Visit to a supplier of cleaning machines that leases to contractors and looks after the machines itself.

They want a self-driving street sweeper for parks, campuses and town squares. It works alone among pedestrians. For transfers and awkward corners a person must be able to ride on it and take over. They expect to take 200 a year. It is a premium machine: it is judged on hours without a fault, and price comes second.

**Work**
- Clean at least 1.4 m in one pass, right up to kerbs. It will catch kerbs every day, and that must neither break anything nor end the shift.
- Pick up sand, leaves and drinks bottles without raising dust.
- Hold at least 50 litres and 40 kg of litter, and 25 litres of water.
- Run 5 hours on a charge. The depots have 48 V chargers that give 30 A, and it must be full again in 10 hours.

**Getting about**
- Travel at 1.4 m/s or more.
- Climb short 15% ramps with everything full and a rider aboard.
- Cross 50 mm speed humps when not sweeping.
- Carry a rider of 1000 N.
- Pass between bollards 1.3 m apart.
- Park in a bay 2.2 m long and 1.4 m high.
- Weigh no more than 550 kg empty, because of paving and tail lifts.

**Conditions**
- Outdoors at 0 to 40 °C, standing in full sun, with rain and spray: IP54.
- It must stop when it touches someone at the front. A bystander must be able to stop it from the front, and the rider from the back.

**Service**
Their fitters work in a yard with hand tools and no lift. Wearing parts and litter must come out with the machine on its wheels.

Processes and suppliers are open.

The designer's answer:

## What the brief asks in newtons and watts

Full, with a rider, the machine weighs 480 + 28 + 40 + 100 = 648 kg. A 15% ramp with 2% rolling drag takes 648 × 9.81 × 0.168 = 1070 N. Sweeping takes about 2 kW for roller, fan, brushes, traction and electronics, so 5 hours need 10 kWh. A kerb strike is a daily load.

## Choices that fix the layout

| Question | Chosen | Alternative, and why it loses |
|---|---|---|
| Picking up | Roller throws litter over its top into a rear bin; a 300 W fan draws dust only | Suction: a bottle needs a 150 mm duct. At 40 m/s that is 0.71 m³/s, and at 3 kPa it takes 2.1 kW, more than the whole budget |
| Reaching 1.4 m | Four side brushes of 436 mm | Two: with the arms out to a kerb they leave 58 mm unswept beside each end of the 590 mm roller |
| Wheels | Two driven behind, one steered in front | Two separately driven wheels and a castor: a second motor, controller and brake |
| Energy | Lithium iron phosphate, 48 V 240 Ah, 100 kg | Lead-acid: 10 kWh at 80% discharge needs 12.5 kWh, which at 35 Wh/kg is 357 kg, and the machine weighs 737 kg |
| Rider | Folding platform | Fixed: 2.27 m long, too long for the bay |

Three wheels stand on uneven paving without suspension. The battery sits 410 mm ahead of the rear axle. With the brush units (about 55 kg at 0.95 m) it gives 93 kg·m, against 70 kg·m from rider and litter behind the axle.

## Getting litter over the roller

The 280 mm roller turns at 667 rpm, so its tips run at 9.8 m/s. Rising to the chute's lip at 465 mm takes √(2 × 9.81 × 0.465) = 3.0 m/s. A hood of 160 mm inner radius turns the stream toward the throat. The chute drops litter in from above, so it can't run back.

## Arms that survive kerbs

Each front brush hangs on two parallel links from a swinging mast. It gives way in three directions:

- **Back:** the cross arm turns 25° against two springs. They hold it with 195 N × (54 + 66) mm = 23 N·m, or 105 N at the brush 223 mm away. At the brush motor's rated torque, friction asks 13 N·m about the same pivot. A switch reports the movement, and the computer draws the arm in.
- **Inward:** the swing actuator's pin lies in an arc slot, held at its end by a third spring.
- **Up:** a slot in each lift lets the road raise the brush against its weight alone.

The brushes lean 3°, so the leading edge bears.

## Drives against their loads

| Axis | Needs | Has |
|---|---|---|
| Rear wheels | 1070 N × 0.16 m = 171 N·m on the ramp | 96 N·m continuous, 280 peak |
| Steering | about 230 kg on an 80 mm tyre: 0.7 × 2260 N × 0.08/4 = 32 N·m | 1.27 × 20 × 3 × 0.9 = 68.6 N·m |
| Front brush lift | about 120 N | 1500 N × 34.5/148 = 350 N at its lowest |
| Roller lift | about 19 N·m | 1500 N × 18 mm = 27 N·m at the top |
| Brush spin | torque with the bristles pressed down to be tested | 6.5 N·m rated, 14 peak |
| Roller | torque in wet leaves to be tested | 2.4 × 4.5 × 0.95 = 10.26 N·m |

One bought transaxle holds motor, differential and brake. At 140 N·m the 8 mm key in each hub sees 11.2 kN/(36 × 3.0) = 104 MPa. The steering stem runs in two taper roller bearings. A full side scrub of 790 N·m gives 126 MPa at its 40 mm seat.

## The rider's corner

A rider on one corner stands 283 mm from the axle, and the platform's heel bears 45 mm ahead of it. The heel takes 6.3 kN and one axle end 7.3 kN: 37 MPa of shear in the 15.875 mm axle and 97 MPa in the 4.76 mm side plate. One platform flange alone, cut across the axle's hole, would see about 214 MPa. S235 yields at 235 MPa, so a hump could bend it under the rider. The platform is therefore of S700MC, with 700/214 = 3.3 times in hand. This steel asks for an inner bend radius of twice its thickness, 9.5 mm. Such bends reach the holes for axle and lock, so these are bored after bending. A switch mat proves that the rider is there, and the hand wheel steers by wire.

## Pieces and processes at 200 a year

| Family | Material | Process, and what it asks |
|---|---|---|
| Shell | ABS, 4 mm; side strips 2 mm | Thermoformed on one-sided tools, then routed: sloping walls, round corners |
| Frame tubes | S235, 50.8 and 25.4 mm square | Sawn, drilled, welded |
| Plates, masts, arms | S235, 1.9 to 7.94 mm; platform S700MC, 4.76 mm | Laser and brake; pin holes of masts and kerb knuckles reamed after welding, the platform's holes for axle and lock bored after bending |
| Pins, stub shafts, axles | C45 | Turned; the two long plain shafts sawn and cross-drilled |
| Steering gears | C45 | Turned and hobbed |
| Bin, filter and electronics boxes | Aluminium 5052 | Laser, brake, weld |
| Tank | HDPE, 4.5 mm | Rotational moulding |
| Sensor housings, guards | PA12 | Printed: no tools for one or two per machine |
| Skirts, flaps | Natural rubber, 4 mm | Die cut, so flat |

Injection tools for panels a metre long can't be spread over 200 machines. Sun moves the skin: 605 mm between the tail panel's screws grows 1.9 mm over 40 K, so its M6 screws stand in 8 mm holes. These allow 2 mm: how hot the white panel gets in full sun has to be measured, and the holes widened if it grows more.

Motors, actuators, wheels, brushes, bearings, battery and sensors are bought.

## Leads, and how it stops

Two like boards, one for each side, feed the side brushes, actuators and lamps. Leads leave the electronics box through membrane grommets and hang in loops at the arm pivots. Stop buttons on the front and rear of the deck, and a contact strip under the nose, open a safety relay. It drops the contactor, and the spring brake closes.

The front brushes reach 310 mm (arms out) to 450 mm (arms in) ahead of the strip, so they touch a person first, and the machine sweeps on. Before release, a brush's touch on a person must stop wheels and brushes as surely as the strip does, and a kerb must still not end the shift.

## Assembly and service

The frame is welded and coated first. Battery, tank, axle, steering and roller follow, then the brush arms built on the bench, then fan, electronics and shell. Filter, bin, platform and mop come last.

- **Roller:** out through the right door. Two knobs free the hatch and two screws the bearing arm.
- **Bin:** runs out to the rear on four rollers; its top lifts off. With 40 kg thrown to the rear half of the drawn-out bin, 329 mm behind the front rollers, and guides that hold it down 130 mm ahead of them, each of these rollers carries 40 × 459/(2 × 130) = 71 kg and about 11 of the bin itself. A nylon roller rated at 60 kg could break and drop the bin on a hand. These are of steel and rated at 170 kg, for twice the load is 2 × 82 = 164 kg. That is 1610 N at 8.5 mm from the bin's side, or 13.7 N·m: 516 MPa in the root of the M8 stud, even unclamped, and class 8.8 yields at 640. The 1.9 mm wall alone would see about 440 MPa beside the stud's flange, and yields at 160. So a 6.35 mm bar is welded inside each side, from end wall to end wall. It takes the twist with 32 MPa of shear, which it bears even where the welds have softened it.
- **Filter:** two bail screws let it down into the empty bin bay.

## Check against the brief

| Target | Verdict |
|---|---|
| 1.4 m swept | Met: 1.58 m with arms out |
| 1.3 m gap | Met: 1.14 m with arms in |
| Bay 2.2 × 1.4 m | Met: 2.00 m long with arms in and platform folded, 1.26 m high |
| 550 kg | Met: 480 kg |
| 5 hours | 11.5 kWh/2 kW = 5.8 h with a new, warm battery. At 0 °C and with age: to be tested |
| Charge in 10 hours | 240/30 = 8 h plus the final taper: to be tested |
| 1.4 m/s | Met: 1.56 m/s |
| 15% ramp | Within peak torque. Time at peak, grip on wet leaves and front wheel load with a rider: to be tested |
| 50 mm humps | Brushes and roller rise about 60 mm and the side plates clear 63 mm; the rubber drags, to be tested |
| Rider 1000 N | Axle, side plate and the platform's flange hold; the platform and the bar over its heel are to be tested |
| 50 litres, 40 kg | 61 litres under the lip: met. With 40 kg the drawn-out bin puts 82 kg on each front roller, which is rated at 170; rollers and the bin's wall are to be tested |
| 25 litres of water | The tank holds 28; how full its float valve lets it get: to be tested |
| Stop at a touch in front | Missed: a front brush that touches someone doesn't stop it |
| Kerbs, pick-up, dust, IP54, 0 to 40 °C, contact stop, reach of the stop buttons | To be tested |
| Service on its wheels | Met for roller and filter. A full bin runs out by the sums above, but how fitters lift it off its runners, with over 40 kg, has to be worked out. Side brushes to be tested: their screws are reached from below, with 60 mm of lift. The right skirt comes off with the hatch; for belt, left skirt and flaps the way out has still to be shown. Tyres need a jack: the buyer must say whether that will do |
| Hours without a fault | Not shown: the buyer has to name the hours, and an endurance run must prove them |
| Price | Not costed |

Weak spots still open:

- The roller lift has least in hand at the top. The roller must be weighed wet and dirty; if it asks more than 27 N·m, the lift arm needs a longer lever.
- A front arm fully raised and drawn in stands about 3 mm from the contact strip, so a push there stops the machine. A kerb can give that push and end the shift, so the arm's inner end position or the strip has to move.

## Not yet safe for the passer-by

The model that follows still has brush arms that don't stop the wheels. How an arm tells a leg from a kerb, and stops the machine for the leg, has to be worked out, and holds up its release.

design.py (build123d, millimetres) builds the pieces and their assembly, and ends with product, the parts list, where each made piece names the folder of its shop programs. Its other words: bodies: what moves as one, the first standing still; joins: how the copies of a body hold; joints: a tree, each at 0 in the pose drawn; stops: copies that meet at the end of a range; loops: pins that close a linkage; couples: gears, screws, belts and cables; followers: pushed along until they touch; rolls: how it runs on the floor; springs: their two ends; cables: drawn only; order: each copy with the way it comes from, and how far; show: about six seconds of the product at work; along: threaded on before the wire is fixed; limbs: a latch, tab or flap that bends as part of its piece; carries: the load of its use; yearly: how many are made in a year; spec: the ratings, loads, sizes and flows of such a product; drives: what moves each axis; tools: tool points with their payload. Part 1 of 6:

FILE: design.py
"""Autonomous street sweeper with four side brushes. x forward, y left, z up; origin on the road under the rear axle."""
import contextlib
import functools
import math

from build123d import *


SIDES = (-1, 1)  # right, left
UP = (Align.CENTER, Align.CENTER, Align.MIN)
DOWN = (Align.CENTER, Align.CENTER, Align.MAX)
CUT = Mode.SUBTRACT
X, Y, Z = Vector(1, 0, 0), Vector(0, 1, 0), Vector(0, 0, 1)

# ---------------------------------------------------------------- Shell sizes
WALL, SEAM, BOND = 4, 3, 0.15
HALF_WIDTH, NOSE_X, TAIL_X, DECK_Z, KEEL_Z = 430, 1028, -452, 987, 30
NOSE_R, TAIL_TOP_R, TAIL_LOW_R, SHOULDER_R, CROWN_R = 260, 150, 220, 52, 4400
SPLIT_Y, DOOR_GAP = 350, 4  # the dark centre ends and the white flanks begin
SKIRT_Z, CHIN_Z, NOTCH_X = 88, 257, (577, 730)
ARCH_Z, ARCH_R, FLARE_R, FLARE_TOP_R, FLARE_H, ARCH_SEAM_R = 165, 170, 240, 205, 11, 248
DOOR_X, CHIN_X, CHIN_TOP_Z, NOSE_LOW_Z, NOSE_CORNER_R = 74, 968, 497, 335, 60
DECK_X, DECK_CORNER_R, TAIL_SEAM_Z = (-235, 786), 110, 880
BEAD_Y, BEAD_X, BEAD_R, BEAD_Z = 292, (-60, 712), 14, 969
SEAT_Z = 988  # flat seat of the hump
STRIP_Z, STRIP_H, STRIP_RIM, STRIP_DEPTH, STRIP_WALL = 505, 62, 5, 7, 2
LONG_STRIP_X, SHORT_STRIP_X = (106, 915), (-316, 37)
MARKER_AT, MARKER_SIZE = (835, 723), (70, 282, 30)
LATCH_AT, LATCH_SIZE = (508, 560), (125, 29)
DISH_AT, DISH_SIZE, DISH_DEPTH, DISH_FADE = (500, 727), (440, 290), 11, 1.7
GROOVE_AT, GROOVE_SIZE, GROOVE_DEPTH = (438, 194), (316, 42), 5
WAIST_X, WAIST_Z, WAIST_SIZE = (LONG_STRIP_X[1] - 12, CHIN_X + 8), CHIN_TOP_Z - 2, (3.175, 1.5)  # the chin's seam runs on to the strip
FLAP_AT, FLAP_SIZE = (-42, 591), (160, 90)
POD_X, POD_Z, POD_H = (-305, 47), (660, 852), 64
POD_LENS_AT, POD_LENS_SIZE, POD_FLOOR = (-210, 758), (148, 36), 9
LAMP_Y, LAMP_Z, LAMP_D = 275, 418, 124
HOOD_Y, HOOD_Z, EYE_Z, LASER_Z, LASER_SIZE, SONAR_Z = 275, 726, 846, 712, (124, 88), (556, 385)
CORNER_Y, CORNER_Z, CORNER_PITCH, SONAR_D, BUMPER_HALF = 401, 422, 36, 20, 392
SWELL_SIZE, SWELL_HIGH, SWELL_TILT, SWELL_SLOPE, SWELL_R = (38, 76, 17), 9, 8, 60, (10, 10)  # SWELL_R: at its crest and its foot
HUMP_X, HUMP_Y, HUMP_TOP_X, HUMP_TOP_Y, HUMP_Z = (-140, 530), 242, (-38, 230), 150, 1175
DOME_R, DOME_FLAT, HUMP_FRONT_R, BROW_R, NAPE_R, EAVES_R = 250, 52, 1900, 100, 40, 26  # the roof is flat under the lidar, and domed to both sides of it
BAY_X, BAY_EYE_Z, BAY_DRAFT, BAY_HALF, BAY_FLOOR_Z, RECORDER_Y = 300, 1100, 9, (134, 190), (1065, 998), -78
BAY_CORNER_R, BAY_CROWN_R, BAY_FLOOR_R, BAY_RIM_R = 30, 1500, 5, 8
HUMP_FIELD, FIELD_BANKS, FIELD_DEPTH = ((-96, 1001), (220, 1001), (58, 1122), (-30, 1122)), (52, 30, 24, 44), 14  # corners in x and z, and the slope of the bank that follows each, as steep as draws from the tool
FIELD_R = (12, 3, 8)  # in its corners, round its floor and at its rim
LIDAR_X, ANTENNA_X, LIDAR_BOLTS, FOOT_BOLTS = 88, -10, 80, 113
HAND_WHEEL_Z, COLUMN_BOLTS, HUMP_SCREW_Y = 1080, 56, 54
FRONT_STOP_AT, REAR_STOP_AT = (698, 0), (-164, -276)
RAIL_ENDS_Z, GRAB_Y, GRAB_OUT, GRAB_BAR, GRAB_SLOPE, GRIP_OUT = (579, 741), 372, 70, 12.7, 15, (32, 66)
GUARD_X, GUARD_Y, GUARD_Z, GUARD_T, GUARD_BOLT_Y, OUTRIGGER_Y = (-510, -444), 394, 262.2, 12.7, (327, 349), 371  # the tail's corner guards
BIN_MOUTH, TAIL_FIX_HOLE = (588, 262, 598), 8  # BIN_MOUTH: width, sill and head of the opening in the tail
DRIVE_LEVER_AT, KEY_SWITCH_AT, BUTTON_HOLE = (-270, 235), (-270, 160), 22.7  # 22.3 +0.4 for 22 mm controls
TAIL_FITTINGS = {"Sonar": ((-322, 400), (-150, 650), (150, 650), (322, 400)), "Camera": ((0, 710),), "Sounder": ((-90, 710),), "Tail lamp": ((-245, 700), (245, 700))}  # y and z


def polar(r, degrees):
    return r * math.cos(math.radians(degrees)), r * math.sin(math.radians(degrees))


def crown(y):
    """How far the skin falls back from its centre line at y, and its slope there."""
    return CROWN_R - math.sqrt(CROWN_R ** 2 - y ** 2), math.degrees(math.asin(y / CROWN_R))


def at(origin, z=Z, x=None):
    """The place at origin whose z points that way."""
    return Plane(origin, x_dir=x, z_dir=z).location


def spot(place, x=0.0, y=0.0, z=0.0):
    return (place * Pos(x, y, z)).position


def way(place, direction=Z):
    return spot(place, *direction) - place.position


def circle_of(diameter, count, first=0):
    return [polar(diameter / 2, first + 360 * k / count) for k in range(count)]


def drill(places, diameter, depth):
    """Holes that reach depth to either side of each place."""
    with Locations(places):
        Cylinder(diameter / 2, 2 * depth, mode=CUT)


def outline(*corners):
    """A polygon of (u, v) or (u, v, radius) corners."""
    with BuildSketch() as shape:
        Polygon(*[c[:2] for c in corners], align=None)
        for u, v, *radius in corners:
            if radius:
                fillet(shape.vertices().sort_by_distance((u, v))[0], *radius)
    return shape.sketch if shape.sketch.face().normal_at().Z > 0 else Sketch([-shape.sketch.face()])


def on_skin(y, z, end=1):
    """The place on the upright part of the nose (end 1) or tail (-1), with z pointing out and y up."""
    flat_y = HALF_WIDTH - SHOULDER_R
    back, lean = crown(y)
    if abs(y) > flat_y:
        lean = math.degrees(math.asin((y - math.copysign(flat_y, y)) / SHOULDER_R))
        back = CROWN_R - math.sqrt((CROWN_R - SHOULDER_R) ** 2 - flat_y ** 2) - polar(SHOULDER_R, lean)[0]
    out, across = polar(1, lean)
    normal = Vector(end * out, across, 0)
    return at(((NOSE_X if end > 0 else TAIL_X) - end * back, y, z), normal, Z.cross(normal))


def side_plane(y):
    """Sketches on it are drawn in x and z; its normal points to the right."""
    return Plane.XZ.offset(-y)


def facet(a, b, c):
    """The plane through three points that run anticlockwise seen from outside."""
    return Plane(a, z_dir=(Vector(b) - Vector(a)).cross(Vector(c) - Vector(a)))


def faceted(planes, inset):
    """The convex body behind all of the planes."""
    with BuildPart() as block:
        Box(4000, 4000, 4000)
        for plane in planes:
            split(bisect_by=plane.offset(-inset), keep=Keep.BOTTOM)
    return block.part


def other_side(part):
    with BuildPart() as mirrored:
        add(part)
        mirror(about=Plane.XZ, mode=Mode.REPLACE)
    return mirrored.part


def crease(part, edge):
    a, b = (face.normal_at(edge @ 0.5) for face in part.faces() if edge in face.edges())
    return a.dot(b) < 0.99


def side_view(inset):
    with BuildSketch() as view:
        Polygon((TAIL_X + inset, KEEL_Z + inset), (NOSE_X - inset, KEEL_Z + inset), (NOSE_X - inset, DECK_Z - inset), (TAIL_X + inset, DECK_Z - inset), align=None)
        for corner, r in (((TAIL_X, KEEL_Z), TAIL_LOW_R), ((NOSE_X, KEEL_Z), TAIL_TOP_R), ((NOSE_X, DECK_Z), NOSE_R), ((TAIL_X, DECK_Z), TAIL_TOP_R)):
            fillet(view.vertices().sort_by_distance(corner)[0], r - inset)
    return view.sketch


@functools.cache
def hull(inset):
    """The body's skin, or the face that lies inset under it: a crowned band with round shoulders between two flat flanks."""
    flat_y = HALF_WIDTH - SHOULDER_R
    lean = math.degrees(math.asin(flat_y / (CROWN_R - SHOULDER_R)))
    shoulder_z = DECK_Z - CROWN_R + polar(CROWN_R - SHOULDER_R, lean)[0]
    rise, out = polar(SHOULDER_R - inset, lean)
    band, flank = 90, HALF_WIDTH - inset
    with BuildPart() as body:
        with BuildSketch(Plane.YZ):
            with BuildLine():
                ThreePointArc((-flat_y - out, shoulder_z + rise), (0, DECK_Z - inset), (flat_y + out, shoulder_z + rise))
                RadiusArc((flat_y + out, shoulder_z + rise), (flank, shoulder_z), SHOULDER_R - inset)
                Polyline((flank, shoulder_z), (flank, DECK_Z - band), (-flank, DECK_Z - band), (-flank, shoulder_z))
                RadiusArc((-flank, shoulder_z), (-flat_y - out, shoulder_z + rise), SHOULDER_R - inset)
            make_face()
        sweep(path=(Plane.XZ * side_view(band)).wire(), binormal=None, is_frenet=False)
        extrude(Plane.XZ * side_view(band), amount=flank, both=True)
    return body.part


def dish(size, corner, depth, run, inset):
    """A shallow recess under z = 0 with sloping walls, or the room that it takes on the face behind."""
    grow = inset * math.tan(math.atan2(depth, run) / 2)
    with BuildPart() as recess:
        for z, back in ((-depth - inset, run - grow), (depth - inset, -run - grow)):
            with BuildSketch(Plane.XY.offset(z)):
                RectangleRounded(size[0] - 2 * back, size[1] - 2 * back, corner - back)
        loft(ruled=True)
    return recess.part


def arch(r):
    with BuildSketch() as outline:
        with Locations((0, ARCH_Z)):
            Circle(r)
            Rectangle(2 * r, 2 * r, align=(Align.CENTER, Align.MAX))
    return outline.sketch


def strip_outline(ends, round_end, inset=0):
    """Round at one end (0 the rear, 1 the front) and square at the other."""
    with BuildSketch() as outline:
        with Locations((sum(ends) / 2, STRIP_Z)):
            Rectangle(ends[1] - ends[0] - 2 * inset, STRIP_H - 2 * inset)
        rear, front = outline.vertices().group_by(Axis.X)
        fillet((rear, front)[round_end], STRIP_H / 2 - 1 - inset)
        fillet(outline.vertices().group_by(Axis.X)[0 if round_end else -1], max(9 - inset, 3))
    return outline.sketch


def panel(form, trim, plane, depth_from, wall=WALL):
    """A formed sheet: the skin less the tool, trimmed to an outline and cut off at its rim."""
    with BuildPart() as sheet:
        add(form(0))
        extrude(plane.offset(depth_from) * trim, amount=1500, dir=plane.z_dir, mode=Mode.INTERSECT)
        add(form(wall), mode=CUT)
    return sheet.part


@functools.cache
def door_form(inset):
    with BuildPart() as form:
        add(hull(inset))
        with Locations(side_plane(-HALF_WIDTH)):
            with Locations(Pos(DISH_AT[0] + DISH_SIZE[0] / 2, DISH_AT[1]) * Rot(0, DISH_FADE, 0) * Pos(-DISH_SIZE[0] / 2, 0)):
                add(dish(DISH_SIZE, 50, DISH_DEPTH, 38, inset), mode=CUT)
            with Locations(GROOVE_AT):
                add(dish(GROOVE_SIZE, 20.5, GROOVE_DEPTH, 16, inset), mode=CUT)
    return form.part


def door_trim():
    with BuildSketch() as trim:
        Polygon((DOOR_X, SKIRT_Z), (NOTCH_X[0], SKIRT_Z), (NOTCH_X[1], CHIN_Z), (CHIN_X - SEAM, CHIN_Z), (CHIN_X - SEAM, CHIN_TOP_Z), (NOSE_X + 20, CHIN_TOP_Z),
                (NOSE_X + 20, DECK_Z + 20), (DOOR_X, DECK_Z + 20), align=None)
        add(arch(ARCH_SEAM_R + SEAM), mode=CUT)
        for corner, r in (((NOTCH_X[0], SKIRT_Z), 20), ((NOTCH_X[1], CHIN_Z), 60), ((CHIN_X, CHIN_TOP_Z), 10), ((DOOR_X, ARCH_Z + ARCH_SEAM_R), 30)):
            fillet(trim.vertices().sort_by_distance(corner)[0], r)
        add(strip_outline(LONG_STRIP_X, 1, STRIP_RIM), mode=CUT)
        with Locations(MARKER_AT):
            RectangleRounded(*MARKER_SIZE, mode=CUT)
        with Locations(LATCH_AT):
            RectangleRounded(LATCH_SIZE[0] - 6, LATCH_SIZE[1] - 6, 4, mode=CUT)
    return trim.sketch


@functools.cache
def make_right_door():
    with BuildPart() as door:
        add(panel(door_form, door_trim(), Plane.XZ, SPLIT_Y + DOOR_GAP))
        with BuildSketch(side_plane(-HALF_WIDTH)):
            with Locations((sum(WAIST_X) / 2, WAIST_Z)):
                SlotCenterToCenter(WAIST_X[1] - WAIST_X[0], WAIST_SIZE[0])
        extrude(amount=-WAIST_SIZE[1], mode=CUT)
    return door.part


def make_left_door():
    return other_side(make_right_door())


@functools.cache
def quarter_form(inset):
    back = inset * math.tan(math.atan2(FLARE_H, FLARE_R - FLARE_TOP_R) / 2)
    with BuildPart() as flare:
        for y, r in ((HALF_WIDTH - FLARE_H, 2 * FLARE_R - FLARE_TOP_R), (HALF_WIDTH + FLARE_H, FLARE_TOP_R)):
            with BuildSketch(side_plane(inset - y)):
                add(arch(r - back))
        loft(ruled=True)
        split(bisect_by=Plane.XY.offset(SKIRT_Z - 25))
    with BuildPart() as form:
        add(hull(inset))
        add(flare.part)
    return form.part


def quarter_trim(flap):
    with BuildSketch() as trim:
        add(arch(ARCH_SEAM_R))
        split(bisect_by=Plane.XZ.offset(-SKIRT_Z), keep=Keep.BOTTOM)
        Polygon((TAIL_X - 20, SKIRT_Z), (DOOR_X - SEAM, SKIRT_Z), (DOOR_X - SEAM, DECK_Z + 20), (TAIL_X - 20, DECK_Z + 20), align=None)
        fillet(trim.vertices().sort_by_distance((DOOR_X, ARCH_Z + ARCH_SEAM_R))[0], 30 + SEAM)
        add(arch(ARCH_R), mode=CUT)
        add(strip_outline(SHORT_STRIP_X, 0, STRIP_RIM), mode=CUT)
        with Locations((sum(POD_X) / 2, sum(POD_Z) / 2)):
            RectangleRounded(240, 100, 20, mode=CUT)  # for the pod's leads
        if flap:
            with Locations(FLAP_AT):
                RectangleRounded(*FLAP_SIZE, 5, mode=CUT)
    return trim.sketch


def quarter(flap):
    with BuildPart() as part:
        add(panel(quarter_form, quarter_trim(flap), Plane.XZ, SPLIT_Y + 1))
        drill([on_skin(-GRAB_Y, z, -1) for z in RAIL_ENDS_Z], 6.6, 10)
    return part.part


def make_right_quarter():
    return quarter(True)


def make_left_quarter():
    return other_side(quarter(False))


def nose_outline(grow):
    with BuildSketch() as outline:
        with Locations((0, NOSE_LOW_Z - grow)):
            Rectangle(2 * (SPLIT_Y + grow), DECK_Z - NOSE_LOW_Z + 30, align=(Align.CENTER, Align.MIN))
        fillet(outline.vertices().group_by(Axis.Y)[0], NOSE_CORNER_R + grow)
    return outline.sketch


def nose_trim():
    with BuildSketch() as trim:
        add(nose_outline(0))
        with Locations([(s * LAMP_Y, LAMP_Z) for s in SIDES]):
            Circle(LAMP_D / 2 - 4, mode=CUT)
        with Locations([(s * HOOD_Y, HOOD_Z) for s in SIDES] + [(0, z) for z in (EYE_Z, *SONAR_Z)]):
            Circle(SONAR_D / 2, mode=CUT)
        with Locations((0, LASER_Z)):
            RectangleRounded(*LASER_SIZE, 6, mode=CUT)
    return trim.sketch


def make_nose():
    return panel(hull, nose_trim(), Plane.YZ, DECK_X[1] + 1)


def corner_face(s):
    """The face that carries a corner's two sonars; it stands out most at its lower end."""
    return on_skin(s * CORNER_Y, CORNER_Z) * Pos(0, 0, SWELL_HIGH) * Rot(-SWELL_TILT, 0, 0)


def corner_sonars(s):
    return [corner_face(s) * Pos(0, k * CORNER_PITCH / 2) for k in SIDES]


@functools.cache
def chin_form(inset):
    (wide, high, r), slope = SWELL_SIZE, math.radians(SWELL_SLOPE)
    with BuildPart() as swelling:
        for depth in (34, inset):
            grow = depth / math.tan(slope) - inset / math.sin(slope)
            with BuildSketch(Plane.XY.offset(-depth)):
                RectangleRounded(wide + 2 * grow, high + 2 * grow, r + grow)
        loft(ruled=True)
        fillet(swelling.edges().group_by(Axis.Z)[-1], SWELL_R[0] - inset)
    with BuildPart() as form:
        add(hull(inset))
        for s in SIDES:
            with Locations(corner_face(s)):
                add(swelling.part)
            fillet([e for e in form.edges(Select.LAST) if crease(form.part, e)], SWELL_R[1] + inset)
    return form.part


def chin_trim():
    with BuildSketch() as trim:
        with Locations((0, CHIN_Z)):
            Rectangle(2 * HALF_WIDTH + 40, CHIN_TOP_Z - SEAM - CHIN_Z, align=(Align.CENTER, Align.MIN))
        add(nose_outline(1), mode=CUT)
    return trim.sketch


def make_chin():
    with BuildPart() as chin:
        add(panel(chin_form, chin_trim(), Plane.YZ, CHIN_X))
        drill([place for s in SIDES for place in corner_sonars(s)], SONAR_D, 8)
    return chin.part


def deck_outline(grow):
    with BuildSketch() as outline:
        with Locations((sum(DECK_X) / 2, 0)):
            Rectangle(DECK_X[1] - DECK_X[0] + 2 * grow, 2 * (SPLIT_Y + grow))
        fillet(outline.vertices().group_by(Axis.X)[0], DECK_CORNER_R + grow)
    return outline.sketch


@functools.cache
def deck_form(inset):
    with BuildPart() as form:
        add(hull(inset))
        with Locations(Pos(sum(HUMP_X) / 2, 0, SEAT_Z - 6) * Rot(180, 0, 0)):  # the hump's seat
            add(dish((HUMP_X[1] - HUMP_X[0] + 42, 2 * HUMP_Y + 42), 50, 6, 19, -inset))
        for s in SIDES:  # rain beads
            with BuildSketch(Plane.XY.offset(BEAD_Z)):
                with Locations((sum(BEAD_X) / 2, s * BEAD_Y)):
                    SlotCenterToCenter(BEAD_X[1] - BEAD_X[0], 2 * (BEAD_R - inset))
                split(bisect_by=Plane.XZ.offset(-s * BEAD_Y))
            revolve(axis=Axis((0, s * BEAD_Y, BEAD_Z), X))
    return form.part


def deck_trim():
    with BuildSketch() as trim:
        add(deck_outline(0))
        with Locations(FRONT_STOP_AT, REAR_STOP_AT):
            Circle(BUTTON_HOLE / 2, mode=CUT)
        with Locations((LIDAR_X, 0)):
            RectangleRounded(330, 290, 20, mode=CUT)  # under the hump
    return trim.sketch


def make_deck():
    return panel(deck_form, deck_trim(), Plane.XY, DECK_Z - 25)


def rear_cover_trim():
    with BuildSketch() as trim:
        with Locations((TAIL_X - 20, 0)):
            Rectangle(DECK_X[0] + 0.7 * DECK_CORNER_R - TAIL_X + 20, 2 * SPLIT_Y, align=(Align.MIN, Align.CENTER))
        add(deck_outline(1), mode=CUT)
        with Locations(DRIVE_LEVER_AT, KEY_SWITCH_AT):
            Circle(BUTTON_HOLE / 2, mode=CUT)
    return trim.sketch


def make_rear_cover():
    return panel(hull, rear_cover_trim(), Plane.XY, TAIL_SEAM_Z + 1)


TAIL_PLANE = Plane((0, 0, 0), x_dir=-Y, z_dir=-X)


def rear_panel_trim():
    width, sill, head = BIN_MOUTH
    with BuildSketch() as trim:
        with Locations((0, sill)):
            Rectangle(2 * SPLIT_Y, TAIL_SEAM_Z - sill, align=(Align.CENTER, Align.MIN))
            RectangleRounded(width, 2 * (head - sill), 12, mode=CUT)
        with GridLocations(16, 0, 21, 1), Locations((0, 810)):
            SlotOverall(90, 8, rotation=90, mode=CUT)  # the fan's air leaves here
    return trim.sketch


def make_rear_panel():
    with BuildPart() as tail:
        add(panel(hull, rear_panel_trim(), TAIL_PLANE, -TAIL_X - 30))
        drill([on_skin(y, z, -1) for places in TAIL_FITTINGS.values() for y, z in places], SONAR_D, 10)
        drill([on_skin(s * FOOT_Y, z, -1) for s in SIDES for z in TAIL_FIX_Z], TAIL_FIX_HOLE, 10)  # wide, so that the panel can grow in the sun
    return tail.part


HUMP_BACK = facet((HUMP_X[0], 1, SEAT_Z), (HUMP_X[0], 0, SEAT_Z), (HUMP_TOP_X[0], 0, HUMP_Z))
HUMP_FRONT = Plane((HUMP_X[1], 0, SEAT_Z), x_dir=Y, z_dir=(HUMP_X[1] - HUMP_TOP_X[1], 0, SEAT_Z - HUMP_Z))  # across the foot of its front slope
COLUMN = at((HUMP_X[0] + (HUMP_TOP_X[0] - HUMP_X[0]) * (HAND_WHEEL_Z - SEAT_Z) / (HUMP_Z - SEAT_Z), 0, HAND_WHEEL_Z), HUMP_BACK.z_dir, -Y)
BAY_WALL = Pos(BAY_X, 0, BAY_EYE_Z) * Rot(0, -BAY_DRAFT, 0) * at((0, 0, 0), X, Y)
RECORDER = BAY_WALL * Pos(RECORDER_Y, 0)
HUMP_SCREWS = [COLUMN * Pos(s * HUMP_SCREW_Y, 0) for s in SIDES]


def on_hump_flank(s, x, z):
    return Vector(x, s * (HUMP_Y - (HUMP_Y - HUMP_TOP_Y) * (z - SEAT_Z) / (HUMP_Z - SEAT_Z)), z)


def vault(radius, inset, flat=0):
    """A section that falls away on that radius to both sides of a flat crest at the origin."""
    reach = min(0.9 * radius, 320)
    edge, drop = flat + reach, math.sqrt((radius - inset) ** 2 - reach ** 2) - radius
    with BuildSketch() as section:
        with BuildLine():
            Polyline((-edge, drop), (-edge - 60, -600), (edge + 60, -600), (edge, drop))
            if flat:
                Line((-flat, -inset), (flat, -inset))
                for s in SIDES:
                    TangentArc((s * flat, -inset), (s * edge, drop), tangent=(s, 0))
            else:
                ThreePointArc((-edge, drop), (0, -inset), (edge, drop))
        make_face()
    return section.sketch


def camera_bay(inset):
    """Its walls spread toward the front, over a crowned floor."""
    (rear, front), (high, low), run = BAY_HALF, BAY_FLOOR_Z, HUMP_X[1] - BAY_X
    lean = Z * math.tan(math.radians(BAY_DRAFT))
    corners = [Vector(BAY_X, s * rear, BAY_EYE_Z) for s in SIDES]
    cheeks = [Plane(corner, z_dir=Vector(rear - front, s * run).normalized() - lean) for s, corner in zip(SIDES, corners)]
    open_sides = [Plane.YZ.offset(HUMP_X[1] + 30), Plane.XY.offset(HUMP_Z + 10), Plane((0, 0, SEAT_Z - 70), z_dir=-Z)]
    floor = Plane((BAY_X, 0, high), x_dir=Y, z_dir=(run, 0, low - high))
    with BuildPart() as bay:
        add(faceted([Plane(corners[0], z_dir=-X - lean), *cheeks, *open_sides], -inset))
        fillet([bay.edges().sort_by_distance(corner)[0] for corner in corners], BAY_CORNER_R + inset)
        extrude(floor * vault(BAY_CROWN_R, inset), 2 * run, both=True, mode=CUT)
        fillet([e for e in bay.faces().sort_by(Axis.Z)[0].edges() if e.center().X < HUMP_X[1]], BAY_FLOOR_R + inset)
    return bay.part


@functools.cache
def hump_form(inset):
    flanks = [facet(on_hump_flank(s, s, SEAT_Z), on_hump_flank(s, -s, SEAT_Z), on_hump_flank(s, 0, HUMP_Z)) for s in SIDES]
    edges_on = lambda plane: [e for e in form.edges() if e.center().Z > SEAT_Z - 25 and all(abs(plane.to_local_coords(e @ t).Z + inset) < 0.01 for t in (0, 0.5, 1))]
    with BuildPart() as form:
        extrude(Plane((0, 0, HUMP_Z), x_dir=Y, z_dir=X) * vault(DOME_R, inset, DOME_FLAT), 900, both=True)
        extrude(HUMP_FRONT * vault(HUMP_FRONT_R, inset), 900, both=True, mode=Mode.INTERSECT)
        add(faceted([*flanks, HUMP_BACK, Plane((0, 0, SEAT_Z - 30), z_dir=-Z)], inset), mode=Mode.INTERSECT)
        fillet(form.edges().sort_by_distance((HUMP_TOP_X[1], 0, HUMP_Z))[0], BROW_R - inset)
        fillet([e for e in edges_on(HUMP_BACK) if e.center().Z > HUMP_Z - 50], NAPE_R - inset)
        fillet([e for flank in flanks for e in edges_on(flank)], EAVES_R - inset)
        add(camera_bay(inset), mode=CUT)
        fillet([e for e in form.edges(Select.LAST) if e.center().Z > SEAT_Z - 10 and crease(form.part, e)], BAY_RIM_R - inset)
        for s, flank in zip(SIDES, flanks):  # a sunk trapezium in each flank
            corners = [on_hump_flank(s, x, z) for x, z in HUMP_FIELD]
            banks = [Plane(a, z_dir=(b - a).normalized().cross(flank.z_dir) * -s * math.tan(math.radians(slope)) - flank.z_dir) for a, b, slope in zip(corners, corners[1:] + corners[:1], FIELD_BANKS)]
            with BuildPart(mode=CUT) as field:
                add(faceted([*banks, Plane(flank.offset(-FIELD_DEPTH).origin, z_dir=-flank.z_dir), flank.offset(5)], -inset))
                fillet([e for e in field.edges() if abs((e % 0).dot(flank.z_dir)) > 0.01], FIELD_R[0] + inset)
                fillet(field.faces().sort_by(Axis(flank.origin, flank.z_dir))[0].edges(), FIELD_R[1] + inset)
            fillet([e for e in form.edges(Select.LAST) if crease(form.part, e)], FIELD_R[2] - inset)
    return form.part


def hump_trim():
    with BuildSketch() as trim:
        with Locations((sum(HUMP_X) / 2, 0)):
            Rectangle(HUMP_X[1] - HUMP_X[0] + 40, 2 * HUMP_Y + 40)
    return trim.sketch


def make_hump():
    with BuildPart() as hump:
        add(panel(hump_form, hump_trim(), Plane.XY, SEAT_Z + BOND))
        drill([(LIDAR_X, 0, HUMP_Z), (ANTENNA_X, 0, HUMP_Z), BAY_WALL], 14, 8)
        drill([RECORDER], 8, 8)
        drill([(LIDAR_X + x, y, HUMP_Z) for x, y in circle_of(LIDAR_BOLTS, 3)], 14, 8)  # for the screw heads under the lidar's foot
        drill([(LIDAR_X + x, y, HUMP_Z) for x, y in circle_of(FOOT_BOLTS, 3)] + HUMP_SCREWS, CLEAR[6], 8)
        drill([COLUMN], 25, 8)
    return hump.part


POD_CHEEK = facet((-118, -HALF_WIDTH - POD_H, 690), (-84, -HALF_WIDTH - POD_FLOOR, 668), (17, -HALF_WIDTH - POD_H, 824))  # its camera looks ahead and down at the kerb


@functools.cache
def pod_form(inset):
    (x0, x1), (z0, z1), y = POD_X, POD_Z, -HALF_WIDTH
    with BuildPart() as form:
        add(faceted([Plane((x0, y, z0), z_dir=(-1, -0.12, 0)), Plane((x1, y, z0), z_dir=(1, -0.12, 0)), Plane((x0, y, z0), z_dir=(0, -0.2, -1)), Plane((x0, y, z1), z_dir=(0, -0.2, 1)),
                     side_plane(y - POD_H), Plane((0, y + 30, 0), z_dir=Y)], inset))
        fillet([e for e in form.edges() if y - POD_H + 10 < e.center().Y < y + 20], 42 - inset)
        fillet(form.faces().sort_by(Axis.Y)[0].edges(), 9 - inset)
        with BuildPart(mode=CUT) as scoop:
            add(faceted([Plane(POD_CHEEK.origin, z_dir=-POD_CHEEK.z_dir), Plane((0, y - POD_FLOOR, 0), z_dir=Y)], -inset))
            fillet(scoop.edges().sort_by_distance(POD_CHEEK.origin)[0], 6 + inset)
        fillet([e for e in form.edges(Select.LAST) if crease(form.part, e)], 6 - inset)
    return form.part


def pod_window(inset):
    """Square at the pod's rear edge, and round in front."""
    with BuildSketch() as window:
        Rectangle(POD_LENS_SIZE[0] - 2 * inset, POD_LENS_SIZE[1] - 2 * inset)
        fillet(window.vertices().group_by(Axis.X)[-1], POD_LENS_SIZE[1] / 2 - 1 - inset)
        fillet(window.vertices().group_by(Axis.X)[0], 4 - inset)
    return window.sketch


def pod_trim():
    with BuildSketch() as trim:
        with Locations((sum(POD_X) / 2, sum(POD_Z) / 2)):
            Rectangle(POD_X[1] - POD_X[0] + 40, POD_Z[1] - POD_Z[0] + 40)
        with Locations(POD_LENS_AT):
            add(pod_window(0), mode=CUT)
    return trim.sketch


POD_EYE = at(POD_CHEEK.intersect(Axis((-30, 0, 752), Y)), POD_CHEEK.z_dir)


@functools.cache
def make_right_pod():
    with BuildPart() as pod:
        add(panel(pod_form, pod_trim(), Plane.XZ, HALF_WIDTH + BOND))
        drill([POD_EYE], SONAR_D, 8)
    return pod.part


def make_left_pod():
    return other_side(make_right_pod())


def strip_form(ends, round_end, inset):
    """A flange on the panel, and a trough that sinks through it."""
    face = HALF_WIDTH + STRIP_WALL - inset
    with BuildPart() as trough:
        for y, back in ((face + 1, 7.5), (face - STRIP_DEPTH, 12.5)):
            with BuildSketch(side_plane(-y)):
                add(strip_outline(ends, round_end, back - inset * 0.55))
        loft(ruled=True)
    with BuildPart() as form:
        with Locations((sum(ends) / 2, -face, STRIP_Z)):
            Box(ends[1] - ends[0] + 120, 40, STRIP_H + 120, align=(Align.CENTER, Align.MIN, Align.CENTER))
        add(trough.part, mode=CUT)
    return form.part


long_strip_form, short_strip_form = functools.partial(strip_form, LONG_STRIP_X, 1), functools.partial(strip_form, SHORT_STRIP_X, 0)
GAUGE_X, GAUGE_H = (-212, -112, 6), 24


def short_strip_trim():
    with BuildSketch() as trim:
        add(strip_outline(SHORT_STRIP_X, 0))
        with Locations((sum(GAUGE_X[:2]) / 2, STRIP_Z)):
            Circle(5, mode=CUT)  # for the gauge's lead
    return trim.sketch


def make_long_strip():
    return panel(long_strip_form, strip_outline(LONG_STRIP_X, 1), Plane.XZ, HALF_WIDTH - 20, STRIP_WALL)


def make_short_strip():
    return panel(short_strip_form, short_strip_trim(), Plane.XZ, HALF_WIDTH - 20, STRIP_WALL)


# ---------------------------------------------------------------- Stock, and the shapes that it is worked into
T2, T3, T5, T6, T8 = 1.9, 3.04, 4.76, 6.35, 7.94  # sheet gauges
EDGE_BREAK = 0.3
RAIL, TUBE, BAR, INCH_3_4, TUBE_WALL, ANGLE_WALL = 50.8, 25.4, 38.1, 19.05, 3, 4.8  # tube and bar
CLEAR = {3: 3.4, 4: 4.5, 5: 5.5, 6: 6.6, 8: 9, 10: 11}
M6_WASHER, CLINCH_HOLE, TIGHT = 1.6, 6.4, 0.03  # TIGHT: interference of a bearing's seat
ACROSS = Rot(90, 0, 0)  # turns z toward -y


def bent(points, t, r):
    """The section of a strip of thickness t along its centre line, with inner radius r unless a point gives its own."""
    line, inner = [Vector(p[:2]) for p in points], [p[2] if len(p) > 2 else r for p in points]
    runs = [(b - a).normalized() for a, b in zip(line, line[1:])]
    lefts, rights = [], []
    for k, p in enumerate(line):
        a, b = runs[max(k - 1, 0)], runs[min(k, len(runs) - 1)]
        shift = Z.cross(a + b) * (t / 2 / (1 + a.dot(b)))
        radii = [(), ()] if k in (0, len(runs)) else [(inner[k],), (inner[k] + t,)][::1 if a.cross(b).Z > 0 else -1]
        lefts.append((*tuple(p + shift)[:2], *radii[0]))
        rights.append((*tuple(p - shift)[:2], *radii[1]))
    return outline(*rights, *lefts[::-1])


def brushed(sheet, t):
    """A cut piece that is too large for the tumbler has its edges broken under an abrasive brush."""
    cut_face = lambda face: abs(face.area / t + t - face.outer_wire().length / 2) < 0.01 and not any(edge.is_closed for edge in face.edges())
    with BuildPart() as piece:
        add(sheet)
        edges = [edge for face in piece.faces().filter_by(cut_face) for edge in face.edges()]
        chamfer([edge for edge in edges if edges.count(edge) == 1], EDGE_BREAK)
    return piece.part


def box_section(w, h, wall=TUBE_WALL):
    with BuildSketch() as section:
        RectangleRounded(w, h, 1.5 * wall)
        RectangleRounded(w - 2 * wall, h - 2 * wall, 0.5 * wall, mode=CUT)
    return section.sketch


def arc_slot(middle, point, angles, width):
    """The way that point takes about middle between two angles."""
    arm = Vector(point) - Vector(middle)
    with BuildSketch() as slot:
        with BuildLine():
            path = CenterArc(middle, arm.length, math.degrees(math.atan2(arm.Y, arm.X)) + angles[0], angles[1] - angles[0])
        SlotArc(path, width)
    return slot.sketch


def round_hull(*circles):
    """What a string drawn round (middle, radius) circles encloses; they are given anticlockwise."""
    corners = []
    for (a, r), (b, q) in zip(circles, circles[1:] + circles[:1]):
        run = Vector(b) - Vector(a)
        out = math.degrees(math.atan2(run.Y, run.X) - math.acos((r - q) / run.length))
        corners += [Vector(a) + Vector(polar(r, out)), Vector(b) + Vector(polar(q, out))]
    with BuildSketch() as shape:
        with BuildLine():
            for k in range(0, len(corners), 2):
                side = Line(corners[k], corners[k + 1])
                TangentArc(corners[k + 1], corners[(k + 2) % len(corners)], tangent=side % 1)
        make_face()
    return shape.sketch


def half_section(*corners):
    """A section to revolve about z, from (diameter, z) or (diameter, z, chamfer) corners."""
    with BuildSketch(Plane.XZ) as section:
        Polygon(*[(d / 2, z) for d, z, *_ in corners], align=None)
        for d, z, *length in corners:
            if length:
                chamfer(section.vertices().sort_by_distance((d / 2, z))[0], *length)
    return section.sketch


def sleeve(bore, diameter, length, edge=0.4):
    with BuildPart() as part:
        revolve(half_section((bore, 0, edge), (diameter, 0, edge), (diameter, length, edge), (bore, length, edge)), Axis.Z)
    return part.part


def keyway(bore, width, depth, z):
    with Locations((0, 0, z)):
        Box(bore / 2 + depth, width, 200, align=(Align.MIN, Align.CENTER, Align.CENTER), mode=CUT)


def gear_outline(teeth, module, backlash):
    pitch = module * teeth / 2
    base, root, tip = pitch * math.cos(math.radians(20)), pitch - 1.25 * module, pitch + module
    involute = lambda r: math.tan(a := math.acos(min(base / r, 1))) - a
    half = lambda r: math.degrees((math.pi * module / 2 - backlash) / (2 * pitch) + involute(pitch) - involute(r))
    radii = [max(base, root) + (tip - max(base, root)) * (k / 4) ** 1.4 for k in range(5)]
    with BuildSketch() as gear:
        with BuildLine():
            for middle in (360 * k / teeth for k in range(teeth)):
                for s in SIDES:
                    Spline([polar(r, middle + s * half(r)) for r in radii])
                    if base > root:
                        Line(polar(root, middle + s * half(base)), polar(base, middle + s * half(base)))
                ThreePointArc(polar(tip, middle - half(tip)), polar(tip, middle), polar(tip, middle + half(tip)))
                ThreePointArc(polar(root, middle + half(root)), polar(root, middle + 180 / teeth), polar(root, middle + 360 / teeth - half(root)))
        make_face()
    return gear.sketch


# ---------------------------------------------------------------- Chassis
RAIL_Y, RAIL_X, RAIL_TOP, CROSS_RAIL_X = 305, (-365, 725.4), 470, 700
RAIL_LOW, FLOOR_Z = RAIL_TOP - RAIL, RAIL_TOP + T8
PLATE_Y = RAIL_Y + T5  # outer face of the side plates
POST_X, NOSE_POST_X, FRAME_TOP, TOP_RAIL_X = (-340, 30, 650), 865, 955, (-352.7, 770)
CROSS_TUBE_X, MAST_BOLT_Y = (-340, 30, 146, 650), 158
FRAME_IN, FRAME_OUT, POST_TOP = RAIL_Y - TUBE / 2, RAIL_Y + TUBE / 2, FRAME_TOP - TUBE
QUARTER_FIX_Z, GRAB_FIX_Z, SKIRT_FIX_X, TAIL_FIX_Z, NOSE_FIX_Z, ROOF_FIX_X = (665, 850), (626, 694), -150, (520, 815), (560, 670), (-270, -105, 748)
TYRE_R, TYRE_Y, SADDLE_Z, SADDLE_Y, SADDLE_BOLTS, SADDLE_SIZE = 160, (345, 430), 197, 304, (90, 42), (150, 69.85, 12.7)
ROLLER_AT, ROLLER_R, ROLLER_HALF, ROLLER_PIVOT, ROLLER_MOTOR_AT, ROLLER_EYE = (440, 140), 140, 295, (225, 122), (226, 194), (295, 218)
ROLLER_LIFT = (-10, 16.5)  # 38 down as the bristles wear, 60 up
PLATE_LOW, HATCH_R, HATCH_KNOBS = 63, ROLLER_R + 3, ((375, 300), (470, 300))
HOOD_X, HOOD_KNEE_Z, HOOD_R, REAR_WALL_X, BULKHEAD_X, THROAT = 600, 390, 160, 284, 182, (520, 355, 460)  # THROAT: width, sill and head
SKIRT_BOLT_Z, SIDE_SKIRT_X, FRONT_FLAP_Z, REAR_FLAP_Z, FLAP_BOLT_Y = 74, (290, 540), 150, 86, (-270, -90, 90, 270)
GASKET, FOAM = 7, 10  # gap, and the foam that is squeezed into it by 30%
BIN_X, BIN_Y, BIN_Z, RUNNER_X, RUNNER_Z, BIN_LOCK_AT = (-450, BULKHEAD_X - GASKET), 278, (270, 588), (-422, 155), 256, (-468, 558)
PEDAL_AT, PEDAL_LONG, PEDAL_HEEL, TREAD_OFF, PEDAL_AXLE, PEDAL_BORE = (-480, 215), 305, 45, 18, 15.875, 16.1
PEDAL_LOCK, PEDAL_SWITCH = 150, 110  # heights of the index plunger and the switch over the pivot
MOP_AT, MOP_SWING = (-185, 209), 24  # its pivot; it rides up 75 before its legs meet the heads of two screws
MOP_RAKE, MOP_EYE = 30, 15  # slope of the legs' upper edge, and its distance from the pivot
MOP_PEG = tuple(spot(Pos(*MOP_AT) * Rot(0, 0, MOP_RAKE - MOP_SWING), -185, MOP_EYE + 5))[:2]
FILTER_X, FILTER_SIZE, FILTER_BOX, FRAME_BOLTS, FILTER_BOLTS = -155, (280, 440, 95), (330, 510, 165), (220, 464), (250, 548)
FILTER_Z, TRAY_BOLTS = BIN_Z[1] + GASKET + T6, (360, 400)
BATTERY_X, BATTERY_SIZE, BATTERY_BOLTS = 410, (440, 470, 310), (360, 498)
TANK_X, TANK_SIZE, TANK_SHELF_Z, STRAP_X = 350, (560, 500, 122), 802, (240, 520)
BOX_X, BOX_SIZE, BOX_Z, BOX_BOLTS = 795, (236, 570, 90), 742, 110
STEER_X, FRONT_TYRE_R, STEER_TEETH, STEER_MODULE, HEADSTOCK_BOLTS, SERVO_BOLTS = 850, 150, (22, 66), 2, 96, 70
SERVO_X = STEER_X - STEER_MODULE * sum(STEER_TEETH) / 2
GEAR_GUARD_BOLTS = [(STEER_X + 88, 0), (SERVO_X, -46), (SERVO_X, 46)]
SWING_AT, SWING_BOLTS, INNER_MAST_AT = (935, 298), 73, (584, 368)
STRIKE_X, STRIKE_Y, STRIKE_BOLTS = LATCH_AT[0] - 44, 398, (22, 20)  # apart, and in from the upright
# Units on the floor plate and in the electronics box: middle, and size over the flanges
FLOOR_UNITS = {"Traction controller": ((770, 190), (190, 120, 58)), "Main contactor": ((930, 170), (70, 110, 72)), "Converter 24 V": ((770, -160), (200, 140, 70)), "Water pump": ((930, -160), (70, 150, 62)),
               "Charge fuse": ((690, 20), (36, 100, 34))}
BOX_UNITS = {"Computer": ((-20, 0), (170, 190, 58)), "Converter 12 V": ((78, -180), (55, 110, 30)), "Safety relay": ((78, 180), (50, 110, 34)), "Router": ((90, 0), (36, 150, 55))}
BOARD_SIZE, BOARD_BOLTS, BOARD_AT = (140, 130), (100, 120), (-36, 185)
BOARD_PLUGS = {"supply": (0, 55), "front brush": (-32, 54), "inner brush": (32, 54), "spare": (58, 46), "lamps": (-60, 46), "flashers": (-60, 16), "bus": (58, -8),
               "front lift": (-33, -50), "inner lift": (-11, -50), "front swing": (11, -50), "roller lift": (33, -50)}
FLOOR_CABLE_HOLES = [(800, s * 290) for s in SIDES]


def grid(size, middle=(0, 0)):
    return [(middle[0] + a * size[0] / 2, middle[1] + b * size[1] / 2) for a in SIDES for b in SIDES]


def unit_bolts(middle, size):
    return [(middle[0] + s * (size[0] / 2 - 7), middle[1]) if size[0] > size[1] else (middle[0], middle[1] + s * (size[1] / 2 - 7)) for s in SIDES]


def make_rail():
    with BuildPart() as rail:
        extrude(Plane.YZ.offset(RAIL_X[0]) * box_section(RAIL, RAIL), RAIL_X[1] - RAIL_X[0])
        drill([(SKIRT_FIX_X, 0, RAIL / 2)], 6, 6)
    return rail.part


def make_cross_rail():
    with BuildPart() as rail:
        extrude(Plane.XZ * box_section(RAIL, RAIL), RAIL_Y - RAIL / 2, both=True)
    return rail.part


def post(foot, top, along_x=(), along_y=()):
    with BuildPart() as tube:
        extrude(Plane.XY.offset(foot) * box_section(TUBE, TUBE), top - foot)
        for heights, axis in ((along_x, X), (along_y, Y)):
            if heights:
                drill([at((0, 0, z), axis) for z in heights], 6, TUBE)
    return tube.part


def make_rear_post():
    return post(RAIL_TOP, POST_TOP, QUARTER_FIX_Z + GRAB_FIX_Z, TAIL_FIX_Z)


def make_front_post():
    return post(FLOOR_Z, POST_TOP, along_y=NOSE_FIX_Z[1:])  # the hole vents it for welding


def make_nose_post():
    return post(FLOOR_Z, BOX_Z, along_y=NOSE_FIX_Z)


def make_top_rail():
    with BuildPart() as rail:
        extrude(Plane.YZ.offset(TOP_RAIL_X[0]) * box_section(TUBE, TUBE), TOP_RAIL_X[1] - TOP_RAIL_X[0])
        drill([at((x, 0, 0), Y) for x in ROOF_FIX_X], 6, TUBE)
    return rail.part


def make_cross_tube():
    with BuildPart() as tube:
        extrude(Plane.XZ * box_section(TUBE, TUBE), FRAME_IN, both=True)
        drill([(0, s * MAST_BOLT_Y, 0) for s in SIDES], 6, TUBE)
    return tube.part


SIDE_SKIRT_BOLTS = (SIDE_SKIRT_X[0] + 20, ROLLER_AT[0] - 45, SIDE_SKIRT_X[1] - 20)


def side_plate_blank():
    shelf, lock = SADDLE_Z + SADDLE_SIZE[2], PEDAL_AT[1] + PEDAL_LOCK
    with BuildSketch() as blank:
        add(outline((RAIL_X[0], RAIL_LOW), (RAIL_X[0], 256, 12), (PEDAL_AT[0] + 18, 256, 10), (PEDAL_AT[0] + 18, lock + 18, 16), (PEDAL_AT[0] - 18, lock + 18, 16), (PEDAL_AT[0] - 18, 192, 12), (-130, 192, 10), (-110, shelf, 10), (100, shelf, 10),
                    (185, PLATE_LOW, 20), (535, PLATE_LOW, 10), (HOOD_X + 8, 146, 10), (HOOD_X + 8, RAIL_LOW)))
        for middle, d in ((ROLLER_PIVOT, 28.2), (PEDAL_AT, PEDAL_BORE), (MOP_AT, 8), (MOP_PEG, 6)):
            with Locations(middle):
                Circle(d / 2, mode=CUT)
        with Locations((-220, 345), (10, 345)):
            RectangleRounded(170, 80, 30, mode=CUT)
    return blank.sketch


def roller_wall_holes():
    """The slot that a stub shaft swings in, and the holes for the skirt."""
    with BuildSketch() as holes:
        add(arc_slot(ROLLER_PIVOT, ROLLER_AT, ROLLER_LIFT, 26))
        with Locations([(bolt, SKIRT_BOLT_Z) for bolt in SIDE_SKIRT_BOLTS]):
            Circle(3)
    return holes.sketch


def make_left_side_plate():
    with BuildPart() as plate:
        with BuildSketch(Plane.XZ):
            add(side_plate_blank())
            add(roller_wall_holes(), mode=CUT)
            with Locations((ROLLER_MOTOR_AT[0] - 5, ROLLER_MOTOR_AT[1] - 1)):
                SlotCenterToCenter(32, 92, mode=CUT)  # the roller's motor swings in this window
            for high, d in ((PEDAL_LOCK, 16), (PEDAL_SWITCH, 12)):  # M16 x 1.5 and M12 x 1
                with Locations((PEDAL_AT[0], PEDAL_AT[1] + high)):
                    Circle(d / 2, mode=CUT)
        extrude(amount=T5 / 2, both=True)
    return plate.part


def make_right_side_plate():
    with BuildPart() as plate:
        with BuildSketch(Plane.XZ):
            add(side_plate_blank())
            with Locations((ROLLER_AT[0], 0)):
                SlotCenterToCenter(2 * ROLLER_AT[1], 2 * HATCH_R, rotation=90, mode=CUT)  # the roller is drawn out here
            with Locations(HATCH_KNOBS):
                Circle(3, mode=CUT)
        extrude(amount=T5 / 2, both=True)
    return plate.part


def make_roller_hatch():
    (x, z), r, ((rear, top), (front, _)) = ROLLER_AT, HATCH_R + 6, HATCH_KNOBS
    with BuildPart() as hatch:
        with BuildSketch(Plane.XZ):
            add(outline((x - r, PLATE_LOW, 8), (535, PLATE_LOW, 10), (x + r, 124, 10), (x + r, z + r, r - 1), (x - r, z + r, r - 1)))
            add(outline((rear - 18, z), (front + 18, z), (front + 18, top + 18, 16), (rear - 18, top + 18, 16)))
            add(roller_wall_holes(), mode=CUT)
            with Locations(HATCH_KNOBS):
                Circle(CLEAR[6] / 2, mode=CUT)
        extrude(amount=T5 / 2, both=True)
    return hatch.part


def make_saddle():
    with BuildPart() as saddle:
        Box(*SADDLE_SIZE, align=UP)
        drill(grid(SADDLE_BOLTS), 10, 20)
    return saddle.part


def make_bin_runner():
    with BuildPart() as runner:
        extrude(Plane.YZ * outline((0, 0), (BAR, 0), (BAR, ANGLE_WALL), (ANGLE_WALL, ANGLE_WALL), (ANGLE_WALL, BAR), (0, BAR)), (RUNNER_X[1] - RUNNER_X[0]) / 2, both=True)
    return runner.part


def lock_tongue(front, hole, t):
    x, z = BIN_LOCK_AT
    with BuildPart() as tongue:
        extrude(Plane.XZ * outline((x - 18, z - 18, 16), (front, z - 18, 3), (front, z + 18, 3), (x - 18, z + 18, 16)), t / 2, both=True)
        drill([at((x, 0, z), Y)], hole, t)
    return tongue.part


def make_bin_keeper():
    return lock_tongue(POST_X[0] + 5, 16, T5)  # M16 x 1.5


def make_step_bar():
    with BuildPart() as bar:
        Box(INCH_3_4, 2 * RAIL_Y, INCH_3_4)
    return bar.part


def make_floor_plate():
    half = [(BULKHEAD_X + 4, RAIL_Y + 15, 5), (STRIKE_X - 60, RAIL_Y + 15, 20), (STRIKE_X - 30, 406, 10), (650, 406, 10), (700, 345, 20), (982, 345, 20)]
    with BuildPart() as plate:
        with BuildSketch():
            add(outline(*[(x, -y, r) for x, y, r in half], *half[::-1]))
            for middles, d in (([(STEER_X, 0)], HEADSTOCK_SPIGOT + 0.3), ([(SERVO_X, 0)], 50.3), ([(SWING_AT[0], s * SWING_AT[1]) for s in SIDES], 55.3), (FLOOR_CABLE_HOLES, 50)):
                with Locations(middles):
                    Circle(d / 2, mode=CUT)
            with Locations([(SERVO_X + x, y) for x, y in circle_of(SERVO_BOLTS, 4, 45)]):
                Circle(CLEAR[5] / 2, mode=CUT)
        extrude(amount=T8)
        drill(grid(BATTERY_BOLTS, (BATTERY_X, 0)) + [(STEER_X + x, y) for x, y in circle_of(HEADSTOCK_BOLTS, 4, 45)], 8, 2 * T8)
        drill([(SWING_AT[0] + x, s * SWING_AT[1] + y) for s in SIDES for x, y in circle_of(SWING_BOLTS, 4, 45)], 6, 2 * T8)
        drill([p for unit in FLOOR_UNITS.values() for p in unit_bolts(*unit)] + GEAR_GUARD_BOLTS, 5, 2 * T8)
        drill([(STRIKE_X + k * STRIKE_BOLTS[0] / 2, s * (STRIKE_Y - STRIKE_BOLTS[1])) for s in SIDES for k in SIDES], 6, 2 * T8)
    return plate.part


BEAM_Z, BEAM_WIDE, BEAM_HALF, BEAM_X = CHIN_Z + 12, 42, 370, NOSE_X - WALL - 1

def make_floor_rib():
    """Its front end reaches down to the bumper beam."""
    with BuildPart() as rib:
        extrude(Plane.XZ * outline((RAIL_X[1], RAIL_TOP), (RAIL_X[1], RAIL_LOW), (905, RAIL_LOW, 30), (BEAM_X - 38, BEAM_Z), (BEAM_X - 8, BEAM_Z), (970, RAIL_TOP)), T8 / 2, both=True)
    return rib.part


def make_bumper_beam():
    """It follows the chin behind the contact strip, and takes a blow into the frame."""
    with BuildPart() as beam:
        with BuildSketch() as plan:
            with Locations((NOSE_X - CROWN_R, 0)):
                Circle(CROWN_R - NOSE_X + BEAM_X)
                Circle(CROWN_R - NOSE_X + BEAM_X - BEAM_WIDE, mode=CUT)
            with Locations((BEAM_X, 0)):
                Rectangle(4 * BEAM_WIDE, 2 * BEAM_HALF, mode=Mode.INTERSECT)
            fillet([v for v in plan.vertices() if abs(v.Y) > 1], 8)
        extrude(amount=-T8)
    return beam.part


def make_tunnel_hood():
    """One rolled curve turns the litter from the roller toward the throat. The roof rises between the rails to just under the floor."""
    knee, crest = Vector(HOOD_X, 0, HOOD_KNEE_Z), Vector(BULKHEAD_X + 30, 0, THROAT[2] + 2)
    with BuildPart() as hood:
        extrude(Plane.XZ * bent([(HOOD_X, FRONT_FLAP_Z - 14), (knee.X, knee.Z, HOOD_R), (crest.X, crest.Z), (BULKHEAD_X + T3, crest.Z)], T2, 3), RAIL_Y, both=True)
        with Locations(at(knee, crest - knee, Y)), Locations([(s * RAIL_Y, 0, 150) for s in SIDES]):
            Box(RAIL, RAIL, HOOD_X, align=UP, mode=CUT)
        drill([at((HOOD_X, y, FRONT_FLAP_Z), X) for y in FLAP_BOLT_Y], CLEAR[6], 5)
    return hood.part


def make_tunnel_ramp():
    with BuildPart() as ramp:
        extrude(Plane.XZ * bent([(REAR_WALL_X, 72), (REAR_WALL_X, 270), (BULKHEAD_X + 30, THROAT[1] - 2), (BULKHEAD_X + T3, THROAT[1] - 2)], T2, 3), RAIL_Y, both=True)
        drill([at((REAR_WALL_X, y, REAR_FLAP_Z), X) for y in FLAP_BOLT_Y], CLEAR[6], 5)
    return ramp.part


def throat(border):
    width, sill, head = THROAT
    with BuildSketch() as opening:
        with Locations((0, (sill + head) / 2)):
            RectangleRounded(width + 2 * border, head - sill + 2 * border, 8 + border)
    return opening.sketch


def make_bulkhead():
    low, top, y = THROAT[1] - 28, THROAT[2] + 16, RAIL_Y - RAIL / 2 - 0.5
    with BuildPart() as wall:
        with BuildSketch(Plane.YZ):
            add(outline((-RAIL_Y, low), (RAIL_Y, low), (RAIL_Y, RAIL_LOW), (y, RAIL_LOW), (y, top, 5), (-y, top, 5), (-y, RAIL_LOW), (-RAIL_Y, RAIL_LOW)))
            add(throat(0), mode=CUT)
        extrude(amount=T3)
    return wall.part


def make_throat_gasket():
    with BuildPart() as gasket:
        with BuildSketch(Plane.YZ):
            add(throat(15))
            add(throat(0), mode=CUT)
        extrude(amount=FOAM)
    return gasket.part


def make_filter_floor():
    with BuildPart() as plate:
        with BuildSketch():
            Rectangle(POST_X[1] - POST_X[0] + TUBE, 2 * FRAME_IN)
            RectangleRounded(FILTER_BOX[0] - 8, FILTER_BOX[1] - 12, 12, mode=CUT)
        extrude(amount=T6)
        drill(grid(TRAY_BOLTS) + grid(FILTER_BOLTS), 6, 2 * T6)
    return plate.part


def filter_mouth():
    with BuildSketch() as mouth:
        RectangleRounded(FILTER_SIZE[0] - 30, FILTER_SIZE[1] - 30, 15)
    return mouth.sketch


def make_filter_tray():
    """It carries filter and shaker. Its front edge forks over two studs; two bail screws at the tail let it down into the bin's bay."""
    with BuildPart() as tray:
        with BuildSketch():
            RectangleRounded(TRAY_BOLTS[0] + 20, FILTER_BOX[1] + 14, 10)
            add(filter_mouth(), mode=CUT)
            with Locations(grid(TRAY_BOLTS, (10, 0))[2:]):
                SlotCenterToCenter(20, 10.4, mode=CUT)
        extrude(amount=-T6)
        drill(grid(TRAY_BOLTS)[:2], CLEAR[6], 2 * T6)
        drill(grid(FRAME_BOLTS), 6, 2 * T6)
    return tray.part


def make_filter_gasket():  # the bin slides under it on a facing of slip tape, which is left out
    with BuildPart() as gasket:
        with BuildSketch():
            RectangleRounded(FILTER_SIZE[0], FILTER_SIZE[1], 30)
            add(filter_mouth(), mode=CUT)
        extrude(amount=-FOAM)
    return gasket.part


def shelf_bar(x0, x1, taps):
    with BuildPart() as bar:
        with Locations(((x0 + x1) / 2, 0, 0)):
            Box(x1 - x0 + TUBE, RAIL, T8, align=DOWN)
        drill(taps, 6, 2 * T8)
    return bar.part


SHELF_Y = FRAME_IN - RAIL / 2


def make_tank_shelf():
    return shelf_bar(*POST_X[1:], [(x, 0) for x in STRAP_X])


def make_box_shelf():
    return shelf_bar(POST_X[2], NOSE_POST_X, [(BOX_X + s * BOX_BOLTS / 2, 0) for s in SIDES])


# ---------------------------------------------------------------- Rear axle
HUB_Y, HUB_BOLTS, HUB_SPIGOT, HUB_LONG, HUB_FLANGE = 338, 115, 88, 50, (18, 30)  # HUB_FLANGE: from the hub's inner end
AXLE_MOTOR_AT = (-135, 180)
